# Hand rivet gun: product brief

**Who needs it and why**
- Home users, fitters and repair shops join sheet from one side with blind rivets.
- They want a cheap, one-hand, plier-type tool that needs no power.

**Market**
- 100,000 a year.
- Cheap product: cost decides between solutions that work.

**Rivets it must take**
- Aluminium: 2.4, 3.2, 4.0 and 4.8 mm. Steel: up to 4.0 mm.
- Their mandrels are 1.5, 2.0, 2.5 and 2.9 mm thick.
- The largest mandrels usually break at 3.5 to 5 kN. A tough one can reach 6.5 kN, which must not bend the tool permanently.

**Use**
- At most 320 N of hand force near the handle ends for a 4 kN pull.
- At least 5 mm of mandrel pull per full squeeze, with every rivet size.
- The broken stem comes out without tools.
- Reaches a rivet 30 mm down a recess 22 mm across.
- Closed, at most 80 mm over the grips where the hand lies.
- At least 10 mm between the grips at the end of a squeeze, so that fingers are not pinched.

**Carrying and storage**
- At most 280 mm long when closed, and at most 700 g.
- Stays closed in a toolbox.
- Everything needed to change rivet size travels on the tool.

**Environment**
- Workshops and building sites: dust, sweaty hands, occasional damp.

# The design

## What the mandrel asks of the hand

The mandrel sets the loads: 5 kN in normal work and 6.5 kN at worst. One hand supplies the force, so the tool is a lever with a long handle and a very short arm. With the hand 200 mm from the pivot, the arm decides both effort and stroke.

I keep the swing at 34° from stop to stop. Pin friction (coefficient 0.15) and the return spring add about 29 N. Closing the jaws on the mandrel costs up to 1.6 mm of travel.

| Arm | Hand force at 4 kN | Travel | Left for pulling | Result |
|---|---|---|---|---|
| 10 mm | 229 N | 5.8 mm | 4.2 mm | Too little pull |
| **13 mm** | **289 N** | **7.6 mm** | **6.0 mm** | **Chosen** |
| 16 mm | 349 N | 9.3 mm | 7.7 mm | Too hard to squeeze |

More swing would rescue the 10 mm arm, but the handles already open wide.

The arm swings about equally above and below the pivot's level, and the pivot stands 13 mm behind the nose axis. The pulling unit therefore leans by no more than 0.7°, and a plain bore can guide it.

## A frame that closes the force loop

The rivet pushes the nose up while the lever pushes the pivot down with the 5 kN pull plus 0.36 kN from the hand, friction included: 5.4 kN. The frame joins the two within 13 mm.

An aluminium die casting of the same section would see about 195 MPa in the handle at 6.5 kN. Common casting alloys yield near 150 MPa, so it would need thicker walls. Pressed steel carries this in 2.28 mm sheet.

A plain folded channel is simplest, but at the nose its cheeks are tied only by the web, which the nose hole cuts. I draw the front shut, with a wall 12 mm high and 7 mm corners, so that it ties the cheeks together.

The nose tube is 18.5 mm across. Its shoulder bears on the underside of the web, so the weld locates the tube and does not carry the thrust.

## Jaws that open without a control

Two toothed jaws sit in a 13° taper inside a sliding case. The harder the case pulls, the harder they grip. Three jaws would spread the load better, but add 100,000 pieces a year and another loose part to assemble.

As the handles open, the nosepiece's cone holds the jaws back and spreads their tips. A spring-loaded pusher spreads their tails. The gap grows from 1.1 to 3.2 mm, enough for the 2.9 mm mandrel. Nosepieces for thinner mandrels have shorter shanks, so they open the jaws less and waste less stroke. Each nosepiece bore is 0.3 mm over its mandrel.

The stem can fall forward, or leave backward through a 3.3 mm hole in the pusher and a 3.6 mm hole in the cross pin.

## Keeping the cross pin in

The cross pin joins lever and case, and moves inside 11 mm windows in the cheeks. Even the pivot's 12 mm clip would not pass through them. Instead, the jaw spring rises 1.5 mm into a square-shouldered recess in the pin and stops it from sliding. A flat keys the pin to the case and keeps the stem hole in line.

## Return, stop and lock

The handle spring gives about 9.1 Nmm per degree: 78° of wind gives 710 Nmm when latched, and 46° gives 420 Nmm when open. The jaw spring and the lever's weight take an estimated 310 to 355 Nmm there.

Heels on the lever meet the web 2° beyond the latched position. That 2° frees a wire loop, which otherwise holds the lever closed.

Three nosepieces screw into the web, the fourth is in the nose, and their wrench is held in the fixed grip.

## Pieces and processes at 100,000 a year

Press tools, heading dies and moulds pay back at this volume. Turning every piece from bar would not suit a cheap tool.

| Piece | Material | Process and what it asks |
|---|---|---|
| Frame | S500MC | Blanked, drawn, pierced, powder coated; generous front corners |
| Lever | C45 | Blanked, formed, hardened and tempered, powder coated |
| Nose tube | C10C | Cold extruded, tapped, projection welded; no undercut in the bore |
| Jaw case | 42CrMo4 | Cold extruded, cross drilled, broached, hardened; bore opens one way |
| Jaws (2) | 16MnCr5 | Metal injection moulded, carburised; teeth open to the flat face |
| Pusher, both pins | 42CrMo4 | Cold headed, drilled or grooved as needed, hardened, blackened |
| Nosepieces (4) | 23MnB4 | Headed, thread rolled, drilled, hardened, nickel plated |
| Two springs, lock loop | Spring steel | Coiled or bent |
| Wrench | C45 | Stamped, cranked, hardened, nickel plated |
| Two grips | TPE | Injection moulded; drafted from the middle plane |

The only bought part is the pivot's E-clip, DIN 6799 size 6.

## Putting it together

1. Weld the nose tube into the frame. Coat frame and lever, then push on the grips.
2. Lay the handle spring and lever in the frame. Fit the pivot pin and clip.
3. Drop jaws, pusher and jaw spring into the case, and lower it through the lever's open back into the nose.
4. Hold the jaw spring down with a 1.2 mm blade, push in the cross pin through the window, and withdraw the blade.
5. Screw in the nosepieces, stow the wrench and snap the loop into its lug.

## Check against the brief

The model below has no cure yet for the wide opening. It must not be released before the buyer has answered on that, the frame's steel has been tried in the press and the jaw case's hardness has been set.

| Target | Verdict |
|---|---|
| Four rivet sizes | Met by size: 0.3 mm bore clearance, and jaws open at least 0.3 mm over each mandrel |
| 6.5 kN without permanent set | Not shown yet: the web sees about 400 MPa against the 500 MPa at which S500MC yields, but the jaw case sees about 1,050 MPa and its hardness isn't set. The lever's bending is still to be worked out, and the whole tool to be tested |
| 320 N for 4 kN | Met by calculation: 289 N at 200 mm |
| 5 mm pull per squeeze | Met: about 6.0 mm at worst, with the 2.4 mm rivet |
| One-hand use | Missed for many users: the handles open very wide; who can manage it is to be tested |
| Stem removal | Clearances met; action to be tested |
| Recess 30 mm deep, 22 mm across | Met by the tool itself: 18.5 mm nose, 38 mm clear reach below the finger guard. Room for the fingers over a wide, flat surface is to be tested |
| 80 mm over the grips | Met: 69 mm at the ends, about 76 mm over the thumb stop and finger guard |
| 10 mm finger gap | Met: 12 mm at the loop's lug, about 17 mm elsewhere |
| 280 mm long | Met: 252 mm |
| 700 g | Estimated 590 g; to be weighed |
| Stays closed | Latch provided; hold in a toolbox to be tested |
| Size-change parts aboard | Met |
| Dust, sweat and damp | To be tested; the jaws are bare steel and need oil |
| 100,000 a year, cheap | Processes suit the volume; not costed, so piece and tooling prices must still be worked out |

The weak spots are these:
- **Web beside the nose:** an estimated 310 MPa at 5 kN scales to 310 × 6.5 / 5 = 403 MPa at 6.5 kN. Plain S355 yields at 355 MPa and could bend there for good. The frame is therefore S500MC, a cold-forming steel that yields at 500 MPa or more; it costs more, and whether it takes the front corners, the 2 mm inside bends and the collars drawn round the tapped holes without cracking must be tried.
- **Jaw case taper:** an estimated 1,050 MPa at 6.5 kN. It relies on hardened steel: 42CrMo4 as usually quenched and tempered yields at about 900 MPa, so a hardness that lifts the yield safely above 1,050 MPa must be set before release.
- **Opening:** fully open, the hand must span more than 160 mm near the ends of the grips. Many users will start the squeeze with a second hand. Giving up the spare 1 mm of pull would narrow the opening by only 1 × 200 / 13 = 15 mm. Will the buyer accept a two-handed start, or less than 5 mm of pull per squeeze?
- **Hand position:** at the middle of the grip, 172 mm from the pivot, 4 kN needs about 335 N.
- **Cross pin:** only the jaw spring retains it. Whether it stays in when the tool is dropped must be tried.
- **Jaws and case:** they are hardened and not ground. The spring-loaded wedge takes up small distortion, but grip needs testing.

design.py (build123d, millimetres) builds the pieces and their assembly, and ends with product, the parts list, where each made piece names the folder of its shop programs. Its other words: bodies: what moves as one, the first standing still; joins: how the copies of a body hold; joints: a tree, each at 0 in the pose drawn; after: joints that move first; holds_by: the pair that keeps a setting, or hand, or load; stops: copies that meet at the end of a range; loops: pins that close a linkage; followers: pushed along until they touch; springs: their two ends; order: each copy with the way it comes from, and how far; show: about six seconds of the product at work; stands: false if it is held, hung or bolted down; comes_out: pulls right out; slack: loose by nature, but captive; along: threaded on before the wire is fixed; in_place: wound, tied or threaded where it sits; yearly: how many are made in a year; spec: the ratings, loads, sizes and flows of such a product; turn: leaves its place by turning.

FILE: design.py
"""Hand riveter for blind rivets: aluminium from 2.4 to 4.8 mm, steel to 4.0 mm.

A hand 200 mm from the pivot pulls the mandrel with 15 times its force. Over 32 degrees of the lever the
jaw case travels 7.1 mm; at the open end the nosepiece's cone wedges the jaws apart, from 1.1 to 3.2 mm.

Tool coordinates: x from the nose's axis along the handles, y across, z up from the underside of the frame.
Outlines are lists of (x, z, corner radius), plans are lists of (x, half width, corner radius).
"""
from functools import cache
from math import asin, atan2, degrees, hypot, radians, sin, tan

from build123d import *


POSE = Pos(0, 0, 195.2) * Rot(0, 56, 0)

# Linkage
PIVOT_X, PIVOT_Z, ARM = 13, 24, 13  # arm: pivot to cross pin
ARM_ANGLE = 16  # the cross pin stands so far above the pivot when latched
SQUEEZE = 2  # further travel of the lever that frees the lock loop
PIVOT_HEAD_D, PIVOT_HEAD_H, PIVOT_RIM = 12, 3, 0.8
CROSS_HEAD_D, CROSS_HEAD_H = 10, 2.2
PIVOT_D, CROSS_D, PIN_PLAY, PIN_CHAMFER = 7, 9, 0.2, 0.5
CLIP_GROOVE_D, CLIP_D, CLIP_T, CLIP_GAP = 6, 12, 0.7, 5.2  # E-clip DIN 6799 size 6
CLIP_GROOVE_W, CLIP_PLAY, PIVOT_END = CLIP_T + 0.05, 0.5, 2
CROSS_L, KEY_FLAT = 23, 3.5  # shank, and the distance from its axis of the flat that keys it to the jaw case
SEAT_D, SEAT_DEPTH = 10, 1.5  # square-shouldered recess for the jaw spring
STEM_BORE, STEM_EXIT = 3.3, 3.6  # way out for the broken stem, through pusher and cross pin

# Frame
FRAME_T, FRAME_W, FRAME_BEND = 2.28, 26, 2  # thickness, width and inside radius
FRAME_END = 230
FRONT_X, FRONT_R = -15.5, 7  # the front is drawn shut round both corners and ties the cheeks together; their radius in plan
FRONT_H, FRONT_GAP, FRONT_GAP_R = 12, 19, 9  # height of the front wall, and the opening above it
FRAME_BACK = [(-30, 0, 0), (100, 0, 500), (240, 1.6, 0)]
FRAME_PLAN = [(FRONT_X, FRAME_W / 2, FRONT_R), (86, FRAME_W / 2, 60), (126, 10, 60), (240, 8.8, 0)]
FRAME_RIM = [(120, 14.9, 50), (FRAME_END, 13.7, 0)]
FRAME_SIDE = [(FRAME_END, -1, 0), (-16, -1, 0), (-16, 21, 45), (-5.5, 39, 5), (54, 39, 8), (64, 26, 14), (83, 17.3, 50), *FRAME_RIM]
WINDOW_W, WINDOW_ARC = 11, 21  # the arc runs so many degrees above and below the pivot
PANEL_X, PANEL_Z, PANEL_L, PANEL_H, PANEL_DEPTH = 40, 22, 32, 13, 0.3  # label panel, embossed in the flat blank
SPARE_X, SPARE_PITCH = 33.5, 26.5  # stored nosepieces
COLLAR_H = 1.9  # drawn round each tapped hole

# Lever
LEVER_T, SIDE_PLAY, LEVER_BEND, LEVER_END = 1.9, 0.5, 2.9, 228
LEVER_W = FRAME_W - 2 * (FRAME_T + SIDE_PLAY)
LEVER_BACK = [(-30, 38, 0), (24, 38, 100), (92, 46.8, 300), (169, 60.3, 450), (240, 60, 0)]
LEVER_PLAN = [(-30, LEVER_W / 2, 0), (27, LEVER_W / 2, 60), (46, 8.3, 60), (125, 8.3, 300), (240, 7.3, 0)]  # narrows so that its heels land on the flat of the web
LEVER_RIM = [(63, 24.5, 25), (90, 33.7, 90), (165, 48.6, 250), (LEVER_END, 52, 0)]
LEVER_NOSE = [(18, 35.5, 0), (-8, 35.5, 8.5), (-8, 17, 8), (4, 11, 10), (28, 11, 10)]
HEEL_X, HEEL_L, HEEL_R, HEEL_COAT = 46, 8, 3, 0.1  # the closed stop, with room for the coats
NOTCH_X, NOTCH_R = 20, 6  # opening in the back for the jaw case

# Nose
NOSE_D, NOSE_L, NOSE_TIP_D, NOSE_CONE = 18.5, 40, 13.5, 6
NOSE_BORE, NOSE_MOUTH, NOSE_FLOOR = 13.4, 13.8, -33  # the bore widens toward the frame, so that the jaw case can rock
SPIGOT_D, SPIGOT_PLAY, NOSE_COUNTERSINK = 15.2, 0.2, 6.6
RIDGE = [(NOSE_D / 2, -0.6), (8.2, 0.4)]  # foot and crest of the ring projection, which the weld presses down to a flat shoulder
HEX_AF, HEX_CORNERS, HEX_H, HEX_TIP_D, HEX_CONE = 10, 11.4, 6, 7.5, 2.5  # takes a 10 mm spanner
THREAD, THREAD_PITCH, THREAD_END = 6, 0.75, 6.4  # M6 x 0.75
NECK_D, NECK_L = 5, 1.1  # thread relief that lets the hexagon seat
PILOT_D, PILOT_TIP_D, WEDGE = 5, 3.6, 30  # the coned end that parts the jaws, and its half angle
NOSEPIECES = {"4.8": (3.2, 13), "4.0": (2.8, 12), "3.2": (2.3, 10.6), "2.4": (1.8, 9.4)}  # rivet: bore for its mandrel, shank length

# Pulling unit
CASE_D, CASE_BORE, CASE_REACH, CASE_TOP, CASE_LAND = 13, 10.2, 53.4, 10, 1  # reach: cross pin to front face
CASE_EYE_D, CASE_EYE_L = 16, 18  # thick end that fills the lever, flat toward the handle spring
TAPER = 13  # half angle of case and jaws
JAW_L, JAW_TIP_R, JAW_R, JAW_OUT = 14, 2.55, 4.05, 0.35  # out: how far the shut jaws stand out of the case
CROWN_OFFSET, CROWN_DEPTH = 0.7, 0.15  # the middle of a jaw's back is a wider cone, which fits the taper when it holds a thick mandrel
GROOVE_R, GROOVE_DEPTH, TOOTH_PITCH, TOOTH_H, FIRST_TOOTH, TEETH = 1.6, 0.55, 0.8, 0.3, 2.4, 12
LEAD_R = 3.2  # countersink in the jaws' tips for the nosepiece's cone
BEVEL, BEVEL_R = 30, 3.4  # the pusher's cone and its seat in the jaws
PUSHER_D, PUSHER_L, PUSHER_STEM_D, PUSHER_STEM_L = 9.9, 11, 7.4, 16
SPRING_D, SPRING_WIRE, SPRING_COILS, SPRING_FREE = 9.8, 1, 10, 35.5  # guided in the bore of the case

# Handle spring
COIL_WIRE, COIL_R, COIL_PITCH, COIL_TURNS, COIL_LEG, COIL_PRELOAD = 1.8, 4.7, 1.9, 6, 25, 78  # preload in degrees
LEG_RIDE = 0.5  # the upper leg's tip lies so far up the lever's inside corner

# Grips
FIXED_GRIP_W, LEVER_GRIP_W, DRAFT = 23.5, 19.6, 1.5
GRIP_FIT = 0.3  # the sleeves are so much tighter than the steel on each side
BARB_X, BARB_L, BARB_H = 214, 5, 0.5  # on the rims of both handles, to keep the sleeves on
PALM_EDGE, FINGER_EDGE, INNER_EDGE = 4, 3.5, 1.4  # radii along the grips
FIXED_MOUTH, LEVER_MOUTH = [(127.5, -1.5), (132.5, 17)], [(138, 41.5), (130, 55)]
WAVE_X, WAVE_PITCH, WAVES, WAVE_TROUGH, WAVE_CREST = 165, 20, 4, (0, 8), (-4.2, 14)  # trough and crest: z, radius
FIXED_TOP = [(120, 16.5, 0), (179, 18.2, 0), (183, 24.3, 0), (231, 23.7, 3), (242, 12, 0)]
FIXED_BELLY = [(120, -1.5, 0), (158, -2, 8)]
FIXED_REAR = [(236.8, -5.5, 4.2), (231.5, 30, 0)]
LEVER_TOP = [(120, 53.5, 0), (163, 62, 120), (217, 62.5, 50), (236.5, 68, 4.2), (235, 40, 0)]
LEVER_BELLY = [(120, 38, 0), (165, 47.2, 150), (205, 47.8, 200), (235.5, 50.8, 9), (238, 75, 0)]
GUARD = [(142.5, 1, 0), (156, -8, 2), (169, 1, 0)]
THUMB_STOP = [(149, 55.5, 0), (157.5, 69.3, 1.5), (173, 57, 0)]
LUG_X, LUG_Z, LUG_R, LUG_W, EYE_Z, EYE_D = 226, 24, 6, 9, 26.3, 3.5
POCKET_X, POCKET_L, POCKET_W, POCKET_H, POCKET_DRAFT = 178, 50, 12, 4.6, 0.5  # its draft pinches the wrench's end on all four sides

# Lock loop and wrench
LOOP_WIRE, LOOP_W, LOOP_NECK_W, LOOP_L, LOOP_LEAN = 1.6, 23.5, 13.5, 39, 14.5
LOOP_NECK, LOOP_SHOULDER, LOOP_BEND, LOOP_TOP_BEND, LOOP_GAP = 9, 15, 3.2, 11, 0.6
NOTCH_PLAY = 0.1  # the loop's arch lies half sunk in a notch in each shoulder of the lever grip
LOOP_FORE, LOOP_BACK = -22, 120  # the loop's swing from grip to grip
WRENCH_T, WRENCH_X, WRENCH_Z, WRENCH_EYE_D = 1.52, 154, 18, 18
CRANK_X, CRANK_RISE, CRANK_ANGLE, CRANK_BEND = 12, 3.2, 25, 3  # from the eye's centre
WRENCH_AF, WRENCH_L, WRENCH_W, WRENCH_LEAD = HEX_AF + 0.2, 68, 12, 3  # lead: its end tapers to find the pocket


def swung(x, z, angle):
    """A point of the lever after it has opened by angle."""
    p = Vector(x - PIVOT_X, z - PIVOT_Z).rotate(Axis.Z, angle)
    return PIVOT_X + p.X, PIVOT_Z + p.Y


def along(line, x):
    """The second coordinate of an outline or a plan at x, on one of its straights."""
    (x0, v0, _), (x1, v1, _) = next(pair for pair in zip(line, line[1:]) if pair[0][0] <= x < pair[1][0])
    return v0 + (v1 - v0) * (x - x0) / (x1 - x0)


def barbed(side, rim, up):
    """A side outline with a barb on the last straight of its rim."""
    k, foot = side.index(rim[-1]), along(rim, BARB_X)
    return [*side[:k], (BARB_X, foot, 0), (BARB_X, foot + up * BARB_H, 0), (BARB_X + BARB_L, along(rim, BARB_X + BARB_L), 0), *side[k:]]


def leg_angle(gap):
    """The angle of a spring leg to the face that its tip rests on, gap away from the pivot."""
    side = COIL_R + COIL_WIRE / 2
    return degrees(asin(gap / hypot(COIL_LEG, side)) - atan2(side, COIL_LEG))


SLOPE, BEVEL_SLOPE, WEDGE_SLOPE = (tan(radians(angle)) for angle in (TAPER, BEVEL, WEDGE))
CROSS_X, CROSS_Z = swung(PIVOT_X - ARM, PIVOT_Z, -ARM_ANGLE)
CASE_LEAN = degrees(asin(CROSS_X / CASE_REACH))
OPEN = ARM_ANGLE + degrees(asin((PIVOT_Z - NOSE_FLOOR - CASE_REACH - CASE_D / 2 * sin(radians(CASE_LEAN))) / ARM))
GROOVE_OFFSET = GROOVE_R - GROOVE_DEPTH
MOUTH_R = JAW_TIP_R + (JAW_OUT + CASE_LAND) * SLOPE
PUSHER_Z = JAW_L - JAW_OUT - (BEVEL_R - STEM_BORE / 2) * BEVEL_SLOPE
SPRING_Z = PUSHER_Z + PUSHER_L
SPRING_L = CASE_REACH - CROSS_D / 2 + SEAT_DEPTH - SPRING_Z
SPARES = [SPARE_X + k * SPARE_PITCH for k in range(3)]
CLIP_Z = FRAME_W + CLIP_PLAY
PIVOT_L = CLIP_Z + CLIP_GROOVE_W + PIVOT_END
HEEL = [(*swung(x, FRAME_T + HEEL_COAT, SQUEEZE), HEEL_R) for x in (HEEL_X, HEEL_X + HEEL_L)]
LEVER_SIDE = [*LEVER_NOSE, *HEEL, *LEVER_RIM, (LEVER_END, 70, 0), (LEVER_NOSE[0][0], 70, 0)]
BACK = Axis(LEVER_BACK[1][:2], Vector(LEVER_BACK[2][:2]) - Vector(LEVER_BACK[1][:2]))
LOWER_LEG = leg_angle(PIVOT_Z - FRAME_T)
UPPER_LEG = leg_angle((Vector(PIVOT_X, PIVOT_Z) - BACK.position).cross(BACK.direction).length - LEVER_T - LEG_RIDE) + degrees(asin(BACK.direction.Y))
COIL_ANGLE = 360 * COIL_TURNS + 180 - LOWER_LEG - UPPER_LEG
COIL_H = COIL_PITCH * COIL_ANGLE / 360
POCKET_TOP = WRENCH_Z + CRANK_RISE + WRENCH_T + 0.15
LOOP_HALF = [(LOOP_GAP / 2, 0, 0), (LOOP_NECK_W / 2, 0, LOOP_BEND), (LOOP_NECK_W / 2, LOOP_NECK, LOOP_BEND),
             (LOOP_W / 2, LOOP_SHOULDER, LOOP_BEND), (LOOP_W / 2, LOOP_L, LOOP_TOP_BEND)]


def both_sides(plan):
    return [(x, side * y, r) for side in (1, -1) for x, y, r in plan[::side]]


def outline(corners, plane=Plane.XZ):
    """A face from corners (u, v, radius)."""
    with BuildLine() as rim:
        FilletPolyline([c[:2] for c in corners], radius=[c[2] for c in corners], close=True)
    face = Face(rim.wire())
    return plane * (face if face.normal_at().Z > 0 else -face)


def closed(line, z):
    """An open outline, closed along the level z."""
    return [(*line[0][:2], 0), *line[1:], (line[-1][0], z, 0), (line[0][0], z, 0)]


def turned(profile):
    """A solid of revolution about z from (radius, z) points."""
    with BuildPart() as part:
        with BuildSketch(Plane.XZ):
            Polygon(*profile, align=None)
        revolve()
    return part.part


@cache
def channel(which, inset=0):
    """The solid that the outer skin of the frame or the lever wraps, inset all round."""
    back, plan, corner, up, far = {"frame": (FRAME_BACK, FRAME_PLAN, FRAME_BEND + FRAME_T, 1, 45), "lever": (LEVER_BACK, LEVER_PLAN, LEVER_BEND + LEVER_T, -1, -5)}[which]
    (front, half, front_r), *sides = plan
    edge = [(front + inset, half - inset, front_r and front_r - inset), *((x, y - inset, r) for x, y, r in sides)]
    with BuildPart() as hull:
        extrude(outline(closed([(x, z + up * inset, r) for x, z, r in back], far)), FRAME_W, both=True)
        extrude(outline(both_sides(edge), Plane.XY), 80, both=True, mode=Mode.INTERSECT)
        fillet([e for e in hull.edges() if abs(e.center().Z - far) > 1 and abs(e.tangent_at(0.5).X) > 0.9], corner - inset)
    return hull.part


def window():
    """The curved slot that clears the cross pin."""
    with BuildSketch() as slot:
        SlotArc(Edge.make_circle(ARM, Plane((PIVOT_X, PIVOT_Z, 0)), 180 - WINDOW_ARC, 180 + WINDOW_ARC), WINDOW_W)
    return slot.face()


def make_frame():
    with BuildPart() as frame:
        add(channel("frame"))
        add(channel("frame", FRAME_T), mode=Mode.SUBTRACT)
        extrude(outline(barbed(FRAME_SIDE, FRAME_RIM, 1)), FRAME_W, both=True, mode=Mode.INTERSECT)
        with BuildSketch(Plane.YZ), Locations((0, FRONT_H)):
            RectangleRounded(FRONT_GAP, 45, FRONT_GAP_R, align=(Align.CENTER, Align.MIN))
        extrude(amount=FRONT_X - 1, mode=Mode.SUBTRACT)
        for skin, mode in ((FRAME_W / 2, Mode.SUBTRACT), (FRAME_W / 2 - FRAME_T, Mode.ADD)):
            with BuildSketch(Plane.XZ.offset(skin)), Locations((PANEL_X, PANEL_Z)):
                RectangleRounded(PANEL_L, PANEL_H, 2)
            extrude(amount=-PANEL_DEPTH, taper=45, mode=mode)
        with BuildSketch(Plane.XZ):
            add(window())
            with Locations((PIVOT_X, PIVOT_Z)):
                Circle((PIVOT_D + PIN_PLAY) / 2)
        extrude(amount=FRAME_W, both=True, mode=Mode.SUBTRACT)
        Hole((SPIGOT_D + SPIGOT_PLAY) / 2)
        with Locations([(x, 0, FRAME_T) for x in SPARES]):
            Cylinder((THREAD + FRAME_T) / 2, COLLAR_H, align=(Align.CENTER, Align.CENTER, Align.MIN))
            Hole(THREAD / 2)
    return frame.part


def make_lever():
    with BuildPart() as lever:
        add(channel("lever"))
        add(channel("lever", LEVER_T), mode=Mode.SUBTRACT)
        extrude(outline(barbed(LEVER_SIDE, LEVER_RIM, -1)), LEVER_W, both=True, mode=Mode.INTERSECT)
        half = LEVER_W / 2 - LEVER_T - 0.1
        extrude(outline(both_sides([(-20, half, 0), (NOTCH_X, half, NOTCH_R)]), Plane.XY.offset(PIVOT_Z)), 20, mode=Mode.SUBTRACT)
        with BuildSketch(Plane.XZ):
            with Locations((PIVOT_X, PIVOT_Z)):
                Circle((PIVOT_D + PIN_PLAY) / 2)
            with Locations((CROSS_X, CROSS_Z)):
                Circle((CROSS_D + PIN_PLAY) / 2)
        extrude(amount=LEVER_W, both=True, mode=Mode.SUBTRACT)
    return lever.part


NOSE_OUTSIDE = [(0, -NOSE_L), (NOSE_TIP_D / 2, -NOSE_L), (NOSE_D / 2, NOSE_CONE - NOSE_L)]
NOSE_INSIDE = [(SPIGOT_D / 2, 0), (SPIGOT_D / 2, FRAME_T), (NOSE_MOUTH / 2, FRAME_T), (NOSE_BORE / 2, NOSE_FLOOR), (0, NOSE_FLOOR)]


def make_nose_tube(welded=True):
    with BuildPart() as tube:
        add(turned([*NOSE_OUTSIDE, *([(NOSE_D / 2, 0)] if welded else RIDGE), *NOSE_INSIDE]))
        with Locations(Plane.YX.offset(NOSE_L)):
            CounterSinkHole(THREAD / 2, NOSE_COUNTERSINK / 2, counter_sink_angle=90)
    return tube.part


def nosepiece_profile(rivet, shank_d=THREAD, neck_d=NECK_D):
    """The seating face lies at z = 0, the shank points up; its cone wedges the jaws open."""
    length, corner = NOSEPIECES[rivet][1], HEX_CORNERS / 2
    neck = [(neck_d / 2, NECK_L), (shank_d / 2, NECK_L)] if neck_d < shank_d else []
    return [(0, -HEX_H), (HEX_TIP_D / 2, -HEX_H), (corner, HEX_CONE - HEX_H), (corner, -0.5), (HEX_AF / 2 - 0.1, 0), (neck_d / 2, 0), *neck,
            (shank_d / 2, THREAD_END), (PILOT_D / 2, THREAD_END + (shank_d - PILOT_D) / 2),
            (PILOT_D / 2, length - (PILOT_D - PILOT_TIP_D) / 2 / WEDGE_SLOPE), (PILOT_TIP_D / 2, length), (0, length)]


def hex_prism():
    with BuildPart() as prism:
        with BuildSketch():
            RegularPolygon(HEX_AF / 2, 6, major_radius=False)
        extrude(amount=NOSE_L, both=True)
    return prism.part


def make_nosepiece(rivet):
    with BuildPart() as nosepiece:
        add(turned(nosepiece_profile(rivet)))
        add(hex_prism(), mode=Mode.INTERSECT)
        Hole(NOSEPIECES[rivet][0] / 2)
    return nosepiece.part


def keyed(diameter, flat):
    """A circle with a flat toward +x."""
    with BuildSketch() as section:
        Circle(diameter / 2)
        split(bisect_by=Plane.YZ.offset(flat), keep=Keep.BOTTOM)
    return section.face()


CASE_L = CASE_REACH + CASE_TOP
CASE_EYE_Z = CASE_L - CASE_EYE_L
CASE_TAPER = [(CASE_BORE / 2, CASE_LAND + (CASE_BORE / 2 - MOUTH_R) / SLOPE), (MOUTH_R, CASE_LAND)]
CASE_SHELL = [(MOUTH_R, 0.3), (MOUTH_R + 0.3, 0), (CASE_D / 2 - 0.5, 0), (CASE_D / 2, 0.5), (CASE_D / 2, CASE_EYE_Z - 3), (CASE_EYE_D / 2, CASE_EYE_Z),
              (CASE_EYE_D / 2, CASE_L - 0.5), (CASE_EYE_D / 2 - 0.5, CASE_L), (CASE_BORE / 2, CASE_L)]


def make_jaw_case():
    with BuildPart() as case:
        add(turned(CASE_SHELL + CASE_TAPER))
        split(bisect_by=Plane.YZ.offset(CASE_D / 2), keep=Keep.BOTTOM)
        with BuildSketch(Plane.XZ), Locations((0, CASE_REACH)):
            add(keyed(CROSS_D + PIN_PLAY, KEY_FLAT + PIN_PLAY / 2))
        extrude(amount=CASE_EYE_D, both=True, mode=Mode.SUBTRACT)
    return case.part


def jaw_blank():
    """Half a cone with a flatter crown, tip at z = 0."""
    flanks, crown = (turned([(0, 0), (JAW_TIP_R + more, 0), (JAW_R + more, (JAW_R - JAW_TIP_R) / SLOPE), (JAW_R + more, JAW_L), (0, JAW_L)])
                     for more in (0, CROWN_OFFSET - CROWN_DEPTH))
    with BuildPart() as blank:
        add(flanks)
        add(Pos(-CROWN_OFFSET, 0, 0) * crown, mode=Mode.INTERSECT)
        split(bisect_by=Plane.YZ)
    return blank.part


def jaw_groove():
    """The front countersink, the toothed groove and the rear bevel; the steep flanks face the pull."""
    root, rim = GROOVE_R + TOOTH_H, BEVEL_R + GROOVE_OFFSET
    teeth = [(r, FIRST_TOOTH + (k + part) * TOOTH_PITCH) for k in range(TEETH) for r, part in ((GROOVE_R, 0.7), (GROOVE_R, 0.8), (root, 1))]
    return Pos(-GROOVE_OFFSET, 0, 0) * turned([(0, 0), (LEAD_R, 0), (root, (LEAD_R - root) / WEDGE_SLOPE), *teeth,
                                               (root, JAW_L - (rim - root) * BEVEL_SLOPE), (rim, JAW_L), (0, JAW_L)])


def make_jaw():
    with BuildPart() as jaw:
        add(jaw_blank())
        add(jaw_groove(), mode=Mode.SUBTRACT)
    return jaw.part


PUSHER_PROFILE = [(0, 0), (STEM_BORE / 2, 0), (PUSHER_D / 2, (PUSHER_D - STEM_BORE) / 2 * BEVEL_SLOPE), (PUSHER_D / 2, PUSHER_L), (PUSHER_STEM_D / 2, PUSHER_L),
                  (PUSHER_STEM_D / 2, PUSHER_L + PUSHER_STEM_L), (0, PUSHER_L + PUSHER_STEM_L)]


def make_jaw_pusher():
    with BuildPart() as pusher:
        add(turned(PUSHER_PROFILE))
        Hole(STEM_BORE / 2)
    return pusher.part


def make_jaw_spring():
    with BuildPart() as spring:
        with BuildSketch():
            Circle(SPRING_D / 2)
            Circle(SPRING_D / 2 - SPRING_WIRE, mode=Mode.SUBTRACT)
        extrude(amount=SPRING_L)
    return spring.part


CROSS_PROFILE = [(0, -CROSS_HEAD_H), (CROSS_HEAD_D / 2 - PIN_CHAMFER, -CROSS_HEAD_H), (CROSS_HEAD_D / 2, PIN_CHAMFER - CROSS_HEAD_H), (CROSS_HEAD_D / 2, 0),
                 (CROSS_D / 2, 0), (CROSS_D / 2, CROSS_L - PIN_CHAMFER), (CROSS_D / 2 - PIN_CHAMFER, CROSS_L), (0, CROSS_L)]
SEAT_Z = LEVER_W / 2 + 0.1

def make_cross_pin():
    """The head's underside lies at z = 0, the recess faces +y. The flat keeps the pin from turning in the case, the spring in the recess from sliding out."""
    with BuildPart() as pin:
        add(turned(CROSS_PROFILE))
        with Locations((KEY_FLAT, 0, 0)):
            Box(CROSS_D, CROSS_D, CROSS_L, align=(Align.MIN, Align.CENTER, Align.MIN), mode=Mode.SUBTRACT)
        with Locations(Plane((0, CROSS_D / 2, SEAT_Z), z_dir=(0, 1, 0))):
            CounterBoreHole(STEM_EXIT / 2, SEAT_D / 2, SEAT_DEPTH)
    return pin.part

def pivot_blank():
    """The pivot pin as headed; the head's underside lies at z = 0."""
    with BuildPart() as blank:
        with BuildSketch(Plane.XZ):
            with BuildLine():
                rim = (PIVOT_HEAD_D / 2, -PIVOT_RIM)
                Polyline(rim, (rim[0], 0), (PIVOT_D / 2, 0), (PIVOT_D / 2, PIVOT_L - PIN_CHAMFER), (PIVOT_D / 2 - PIN_CHAMFER, PIVOT_L), (0, PIVOT_L), (0, -PIVOT_HEAD_H))
                TangentArc((0, -PIVOT_HEAD_H), rim, tangent=(1, 0))
            make_face()
        revolve()
    return blank.part


def make_pivot_pin():
    with BuildPart() as pin:
        add(pivot_blank())
        with BuildSketch(Plane.XY.offset(CLIP_Z)):
            Circle(PIVOT_D)
            Circle(CLIP_GROOVE_D / 2, mode=Mode.SUBTRACT)
        extrude(amount=CLIP_GROOVE_W, mode=Mode.SUBTRACT)
    return pin.part


def make_pivot_clip():
    with BuildPart() as clip:
        with BuildSketch():
            Circle(CLIP_D / 2)
            Circle(CLIP_GROOVE_D / 2, mode=Mode.SUBTRACT)
            Rectangle(CLIP_D, CLIP_GAP, align=(Align.MIN, Align.CENTER), mode=Mode.SUBTRACT)
        extrude(amount=CLIP_T)
    return clip.part


@cache
def coil_path():
    """Leg, coil about z, leg. Squeezing the handles winds it tighter."""
    coil = Helix(COIL_PITCH, COIL_H, COIL_R).edge()
    with BuildLine() as legs:
        for end, out in ((0, -1), (1, 1)):
            tangent = coil % end * out
            level = Vector(tangent.X, tangent.Y).normalized()
            blend = TangentArc(coil @ end, coil @ end + tangent + level, tangent=tangent)
            Line(blend @ 1, blend @ 1 + level * (COIL_LEG - blend.length))
    turns = [coil.trim(k / COIL_TURNS, (k + 1) / COIL_TURNS) for k in range(COIL_TURNS)]
    return Wire.combine([*turns, *legs.edges()])[0]


def wire_along(path, d):
    with BuildPart() as wire:
        with BuildSketch(Plane(path @ 0, z_dir=path % 0)):
            Circle(d / 2)
        sweep(path=path)
    return wire.part


def make_handle_spring():
    return wire_along(coil_path(), COIL_WIRE)


def make_lock_loop(wire=LOOP_WIRE):
    """Flat in xy; its two ends face each other at the origin, inside the lug."""
    corners = LOOP_HALF + [(-x, y, r) for x, y, r in LOOP_HALF[::-1]]
    with BuildLine() as path:
        FilletPolyline([c[:2] for c in corners], radius=[c[2] for c in corners[1:-1]])
    return wire_along(path.wire(), wire)


def wrench_plan(length=WRENCH_L):
    """The wrench seen from above, without its hexagonal hole."""
    half, neck = WRENCH_W / 2, WRENCH_EYE_D / 2 + 2
    with BuildSketch() as plan:
        Circle(WRENCH_EYE_D / 2)
        add(outline(both_sides([(0, half, 0), (length - WRENCH_LEAD, half, 1.5), (length, half - WRENCH_LEAD / 2, 1.5)]), Plane.XY))
        fillet([v for v in plan.vertices() if 0 < v.X < neck and abs(v.Y) > 1], 5)
    return plan.face()


def make_wrench():
    top, shift = CRANK_X + CRANK_RISE / tan(radians(CRANK_ANGLE)), WRENCH_T * tan(radians(CRANK_ANGLE / 2))
    under = [(-WRENCH_EYE_D, 0, 0), (CRANK_X, 0, CRANK_BEND + WRENCH_T), (top, CRANK_RISE, CRANK_BEND), (2 * WRENCH_L, CRANK_RISE, 0)]
    over = [(x - shift, z + WRENCH_T, r and 2 * CRANK_BEND + WRENCH_T - r) for x, z, r in under[::-1]]
    with BuildPart() as wrench:
        extrude(outline(under + over), WRENCH_EYE_D, both=True)
        with BuildSketch():
            add(wrench_plan())
            RegularPolygon(WRENCH_AF / 2, 6, major_radius=False, mode=Mode.SUBTRACT)
            fillet([v for v in vertices() if hypot(v.X, v.Y) < WRENCH_AF * 0.6], 0.5)
        extrude(amount=WRENCH_EYE_D, both=True, mode=Mode.INTERSECT)
    return wrench.part


def pad(corners, width, edge=0):
    """A moulded slab, drafted from the middle plane, with its edges rounded."""
    with BuildPart() as slab:
        extrude(outline(corners), width / 2)
        draft([f for f in slab.faces() if abs(f.normal_at().Y) < 0.1], Plane.XZ, DRAFT)
        if edge:
            fillet(slab.faces().sort_by(Axis.Y)[0].edges(), edge)
        mirror(about=Plane.XZ)
    return slab.part


def peak(corners, width):
    """A four-sided stop for finger or thumb."""
    foot, tip = corners[0][1], corners[1][1]
    with BuildPart() as stop:
        add(pad(corners, width))
        extrude(outline([(-width / 2, foot, 0), (0, tip + (tip - foot) / 8, 3), (width / 2, foot, 0)], Plane.YZ), FRAME_END, mode=Mode.INTERSECT)
    return stop.part


def mouth_plane(mouth):
    """The slanted open end of a grip; its normal points into the grip."""
    (x0, z0), (x1, z1) = mouth
    return Plane((x0, 0, z0), x_dir=(0, 1, 0), z_dir=(z1 - z0, 0, x0 - x1))


@cache
def socket(which):
    """The room in a grip for its steel handle, with a ledge that the barbs catch behind."""
    rim, up = {"frame": (FRAME_RIM, 1), "lever": (LEVER_RIM[1:], -1)}[which]
    with BuildPart() as room:
        add(channel(which, GRIP_FIT))
        extrude(outline(closed([(x, z - up * GRIP_FIT, r) for x, z, r in barbed(rim, rim, up)], -5 if up > 0 else 70)), FRAME_W, both=True, mode=Mode.INTERSECT)
    return room.part


def pocket():
    """The room in the fixed grip that pinches the wrench."""
    with BuildPart() as room:
        with BuildSketch(Plane.YZ.offset(POCKET_X)) as section:
            with Locations((0, POCKET_TOP)):
                Rectangle(POCKET_W, POCKET_H, align=(Align.CENTER, Align.MAX))
            chamfer(section.vertices().group_by(Axis.Y)[0], POCKET_H - WRENCH_T - 0.2)
        extrude(amount=POCKET_L, taper=POCKET_DRAFT)
    return room.part


@cache
def fixed_grip_body():
    waves = [(WAVE_X + k * WAVE_PITCH / 2, *(WAVE_CREST if k % 2 else WAVE_TROUGH)) for k in range(2 * WAVES - 1)]
    with BuildPart() as body:
        add(pad([*FIXED_BELLY, *waves, *FIXED_REAR, (FIXED_BELLY[0][0], FIXED_REAR[-1][1], 0)], FIXED_GRIP_W, FINGER_EDGE))
        add(pad(closed(FIXED_TOP, -15), FIXED_GRIP_W, INNER_EDGE), mode=Mode.INTERSECT)
        add(peak(GUARD, FIXED_GRIP_W - 2))
        with BuildSketch(Plane.XZ), Locations((LUG_X, LUG_Z)):
            Circle(LUG_R)
        extrude(amount=LUG_W / 2, both=True, taper=DRAFT)
        split(bisect_by=mouth_plane(FIXED_MOUTH))
        with Locations(Plane.XZ), Locations((LUG_X, EYE_Z)):
            Hole(EYE_D / 2)
    return body.part


def make_fixed_grip():
    with BuildPart() as grip:
        add(fixed_grip_body())
        add([socket("frame"), pocket()], mode=Mode.SUBTRACT)
    return grip.part


@cache
def lever_grip_body():
    with BuildPart() as body:
        add(pad([*LEVER_TOP, (LEVER_TOP[0][0], 30, 0)], LEVER_GRIP_W, PALM_EDGE))
        add(pad([*LEVER_BELLY, (LEVER_BELLY[0][0], 75, 0)], LEVER_GRIP_W, INNER_EDGE), mode=Mode.INTERSECT)
        add(peak(THUMB_STOP, LEVER_GRIP_W - 1))
        split(bisect_by=mouth_plane(LEVER_MOUTH))
        add(LOOP * make_lock_loop(LOOP_WIRE + NOTCH_PLAY), mode=Mode.SUBTRACT)
    return body.part


def make_lever_grip():
    with BuildPart() as grip:
        add(lever_grip_body())
        add(socket("lever"), mode=Mode.SUBTRACT)
    return grip.part


# Places
ACROSS = Rot(-90, 0, 0)  # turns a pin's axis toward +y
CASE = Pos(CROSS_X, 0, CROSS_Z) * Rot(0, CASE_LEAN, 0) * Pos(0, 0, -CASE_REACH)
PIVOT = Pos(PIVOT_X, -FRAME_W / 2, PIVOT_Z) * ACROSS
COIL = Pos(PIVOT_X, -COIL_H / 2, PIVOT_Z) * ACROSS * Rot(0, 0, 90 + LOWER_LEG)
LOOP = Pos(LUG_X, 0, EYE_Z) * Rot(0, -LOOP_LEAN, 0) * Plane.YZ.location * Pos(0, (EYE_D - LOOP_WIRE) / 2, 0)

if __name__ == "__main__":
    jaw = make_jaw()
    assembly = Compound(children=[
        POSE * make_frame(),  # Frame-1
        POSE * make_nose_tube(),  # Nose tube-1
        POSE * make_lever(),  # Lever-1
        POSE * PIVOT * make_pivot_pin(),  # Pivot pin-1
        POSE * PIVOT * Pos(0, 0, CLIP_Z) * Rot(0, 0, 180) * make_pivot_clip(),  # Pivot clip-1
        POSE * COIL * make_handle_spring(),  # Handle spring-1
        POSE * CASE * make_jaw_case(),  # Jaw case-1
        *[POSE * CASE * Pos(0, 0, -JAW_OUT) * Rot(0, 0, turn) * jaw for turn in (0, 180)],  # Jaw
        POSE * CASE * Pos(0, 0, PUSHER_Z) * make_jaw_pusher(),  # Jaw pusher-1
        POSE * CASE * Pos(0, 0, SPRING_Z) * make_jaw_spring(),  # Jaw spring-1
        POSE * CASE * Pos(0, -SEAT_Z, CASE_REACH) * ACROSS * make_cross_pin(),  # Cross pin-1
        POSE * Pos(0, 0, -NOSE_L) * Rot(0, 0, 30) * make_nosepiece("4.8"),  # Nosepiece 4.8-1
        POSE * Pos(SPARES[0], 0, 0) * Rot(0, 0, 30) * make_nosepiece("4.0"),  # Nosepiece 4.0-1
        POSE * Pos(SPARES[1], 0, 0) * make_nosepiece("3.2"),  # Nosepiece 3.2-1
        POSE * Pos(SPARES[2], 0, 0) * Rot(0, 0, 15) * make_nosepiece("2.4"),  # Nosepiece 2.4-1
        POSE * make_fixed_grip(),  # Fixed grip-1
        POSE * make_lever_grip(),  # Lever grip-1
        POSE * LOOP * make_lock_loop(),  # Lock loop-1
        POSE * Pos(WRENCH_X, 0, WRENCH_Z) * make_wrench(),  # Wrench-1
    ])


def spot(x, y, z, on=Location()):
    """A point of the tool, in the product's frame."""
    return list((POSE * on * Pos(x, y, z)).position)


def way(x, y, z, on=Location()):
    """A direction of the tool, in the product's frame."""
    return list((Vector(spot(x, y, z, on)) - Vector(spot(0, 0, 0, on))).normalized())


def thread(male, x, z0, z1):
    return {"male": male, "d": THREAD, "pitch": THREAD_PITCH, "from": [x, 0, z0], "to": [x, 0, z1]}


def made(folder, material, finish, **more):
    return {"folder": folder, "material": material, "finish": finish, **more}


BLUE, BLACK, CHROMIUM_STEEL = "#283a70 paint", "blackened steel", "alloy steel 42CrMo4"
SOFT_PVC = "TPE"
CONE_PLAY = (LEAD_R - GROOVE_OFFSET - PILOT_TIP_D / 2) / WEDGE_SLOPE  # the nosepiece enters the shut jaws so far before it touches them
JAW_TRAVEL = (JAW_OUT + NOSEPIECES["4.8"][1] - NOSE_L - NOSE_FLOOR - CONE_PLAY - CROWN_DEPTH / WEDGE_SLOPE) / (1 + SLOPE / WEDGE_SLOPE)
JAW_SPREAD = JAW_TRAVEL * SLOPE + CROWN_DEPTH
NOSEPIECE_COPIES = [f"Nosepiece {rivet}-1" for rivet in NOSEPIECES]
CROWN = outline(closed(LEVER_BACK, 0)).edges().filter_by(GeomType.CIRCLE).sort_by(SortBy.RADIUS)[-1].arc_center  # the lever grip slides on about it

product = {
    "name": "Hand riveter",
    "yearly": 100000,
    "stands": False,
    "pieces": {
        "Frame": made("frame", "cold-forming steel S500MC", BLUE, threads=[thread(False, x, 0, FRAME_T + COLLAR_H) for x in SPARES]),
        "Nose tube": made("nose_tube", "cold-heading steel C10C", BLUE, threads=[thread(False, 0, -NOSE_L, NOSE_FLOOR)], set=True),
        "Lever": made("lever", "steel C45", BLUE),
        "Pivot pin": made("pivot_pin", CHROMIUM_STEEL, BLACK),
        "Pivot clip": {"bought": "DIN6799 6", "finish": BLACK},
        "Handle spring": made("handle_spring", "spring steel", BLACK),
        "Jaw case": made("jaw_case", CHROMIUM_STEEL, BLACK),
        "Jaw": made("jaw", "case-hardening steel 16MnCr5", "steel"),
        "Jaw pusher": made("jaw_pusher", CHROMIUM_STEEL, BLACK),
        "Jaw spring": made("jaw_spring", "spring steel", BLACK),
        "Cross pin": made("cross_pin", CHROMIUM_STEEL, BLACK),
        **{f"Nosepiece {rivet}": made(f"nosepiece_{rivet.replace('.', '')}", "bolt steel 23MnB4", "nickel", threads=[thread(True, 0, NECK_L, THREAD_END)])
           for rivet in NOSEPIECES},
        "Fixed grip": made("fixed_grip", SOFT_PVC, "#18181a plastic"),
        "Lever grip": made("lever_grip", SOFT_PVC, "#18181a plastic"),
        "Lock loop": made("lock_loop", "spring steel", "nickel"),
        "Wrench": made("wrench", "steel C45", "nickel"),
    },
    "bodies": {
        "frame": ["Frame-1"], "lever": ["Lever-1", "Lever grip-1"], "case": ["Jaw case-1", "Cross pin-1", "Jaw spring-1"],
        "rear jaw": ["Jaw-1"], "front jaw": ["Jaw-2"], "pusher": ["Jaw pusher-1"], "loop": ["Lock loop-1"], "wrench": ["Wrench-1"],
        **{f"nosepiece {name}": [copy] for name, copy in zip("ABCD", NOSEPIECE_COPIES)},
    },
    "joins": [
        ["Nose tube-1", "Frame-1", "weld"],  # ring projection weld under the shoulder
        ["Fixed grip-1", "Frame-1", "press"], ["Lever grip-1", "Lever-1", "press"],
    ],
    "joints": [
        {"name": "lever", "type": "hinge", "on": "frame", "moves": "lever", "at": spot(PIVOT_X, 0, PIVOT_Z), "axis": way(0, -1, 0),
         "range": [-SQUEEZE, OPEN], "after": {"lock": LOOP_BACK}},
        {"name": "case", "type": "hinge", "on": "lever", "moves": "case", "at": spot(CROSS_X, 0, CROSS_Z), "axis": way(0, 1, 0), "range": [-SQUEEZE - 1, OPEN + 1]},
        *({"name": name, "type": "slide", "on": "case", "moves": name, "at": spot(side * JAW_TIP_R, 0, -JAW_OUT, CASE), "axis": way(side * JAW_SPREAD, 0, JAW_TRAVEL, CASE),
           "range": [0, hypot(JAW_TRAVEL, JAW_SPREAD) + 0.1]} for name, side in (("rear jaw", 1), ("front jaw", -1))),
        {"name": "pusher", "type": "slide", "on": "case", "moves": "pusher", "at": spot(0, 0, PUSHER_Z, CASE), "axis": way(0, 0, 1, CASE), "range": [0, JAW_TRAVEL]},
        {"name": "lock", "type": "hinge", "on": "frame", "moves": "loop", "at": spot(LUG_X, 0, EYE_Z), "axis": way(0, 1, 0),
         "range": [LOOP_FORE, LOOP_BACK], "after": {"lever": -SQUEEZE}, "slack": True, "holds_by": ["Lock loop-1", "Lever grip-1"]},
        {"name": "wrench", "type": "slide", "on": "frame", "moves": "wrench", "at": spot(POCKET_X, 0, POCKET_TOP - WRENCH_T / 2), "axis": way(-1, 0, 0),
         "range": [0, WRENCH_X + WRENCH_L - 2 * WRENCH_LEAD - POCKET_X], "comes_out": True, "holds_by": ["Wrench-1", "Fixed grip-1"]},  # guided so far, then free
        *({"name": f"nosepiece {name}", "type": "screw", "on": "frame", "moves": f"nosepiece {name}", "at": spot(x, 0, z), "axis": way(0, 0, -1), "pitch": THREAD_PITCH,
           "range": [0, 360 * THREAD_END / THREAD_PITCH], "comes_out": True} for name, (x, z) in zip("ABCD", [(0, -NOSE_L), *((x, 0) for x in SPARES)])),
    ],
    "loops": [{"between": ["frame", "case"], "type": "slot", "at": spot(0, 0, 0, CASE), "axis": way(0, 1, 0), "along": way(0, 0, 1)}],
    "followers": [
        {"joint": "rear jaw", "between": ["Jaw-1", "Nosepiece 4.8-1"], "toward": -1},
        {"joint": "front jaw", "between": ["Jaw-2", "Nosepiece 4.8-1"], "toward": -1},
        {"joint": "pusher", "between": ["Jaw pusher-1", "Jaw-2"], "toward": -1},
    ],
    "stops": [
        {"joint": "lever", "at": -SQUEEZE, "between": ["Lever-1", "Frame-1"]},
        {"joint": "lever", "at": OPEN, "between": ["Jaw case-1", "Nose tube-1"]},
    ],
    "springs": [
        {"copy": "Jaw spring-1", "from": ["pusher", spot(0, 0, SPRING_Z, CASE)], "to": ["case", spot(0, 0, SPRING_Z + SPRING_L, CASE)]},
        {"copy": "Handle spring-1", "from": ["frame", spot(*coil_path() @ 0, COIL)], "to": ["lever", spot(*coil_path() @ 1, COIL)]},
    ],
    "order": [
        {"put": ["Frame-1"]},
        {"put": ["Nose tube-1"], "from": way(0, 0, -1), "travel": 10},
        {"put": ["Fixed grip-1"], "from": way(1, 0, 0), "travel": 110},
        {"put": ["Handle spring-1"], "from": way(0, 0, 1), "travel": 45},
        {"group": "handle", "steps": [
            {"put": ["Lever-1"]},
            {"put": ["Lever grip-1"], "turn": {"at": spot(*CROWN), "axis": way(0, 1, 0), "angle": 13}, "from": way(1, 0, 0), "travel": 10}]},
        {"put": ["@handle"], "from": way(0, 0, 1), "travel": 45},
        {"put": ["Pivot pin-1"], "from": way(0, -1, 0), "travel": 32},
        {"put": ["Pivot clip-1"], "from": way(1, 0, 0), "travel": 12},
        {"group": "pulling unit", "steps": [
            {"put": ["Jaw case-1"]},
            *({"put": [copy], "from": way(0, 0, 1, CASE), "travel": 70} for copy in ("Jaw-1", "Jaw-2", "Jaw pusher-1", "Jaw spring-1"))]},
        {"put": ["@pulling unit"], "from": way(0, 0, 1), "travel": 75},
        {"put": ["Cross pin-1"], "from": way(0, -1, 0), "travel": 28},  # a 1.2 mm blade beside its flat holds the jaw spring down, which then rises into the recess
        {"put": NOSEPIECE_COPIES, "from": way(0, 0, -1), "travel": 12},
        {"put": ["Wrench-1"], "from": way(-1, 0, 0), "travel": 45},
        {"put": ["Lock loop-1"], "in_place": "opened"},  # its ends are sprung apart and snap into the lug
    ],
    "show": [
        {"move": {"lever": -SQUEEZE}, "seconds": 0.4}, {"move": {"lock": LOOP_BACK}, "seconds": 0.7},
        {"move": {"lever": OPEN}, "seconds": 1}, {"move": {"lever": 0}, "seconds": 1},
        {"move": {"lever": OPEN}, "seconds": 0.9}, {"move": {"lever": -SQUEEZE}, "seconds": 1},
        {"move": {"lock": 0}, "seconds": 0.7}, {"move": {"lever": 0}, "seconds": 0.3},
    ],
    "spec": {
        "grams": 590,
        "loads": [{"joint": "lever", "newtons": 350}, {"on": "Jaw case-1", "newtons": 5000, "way": way(0, 0, -1), "at": spot(0, 0, CASE_LAND, CASE)}],
    },
}
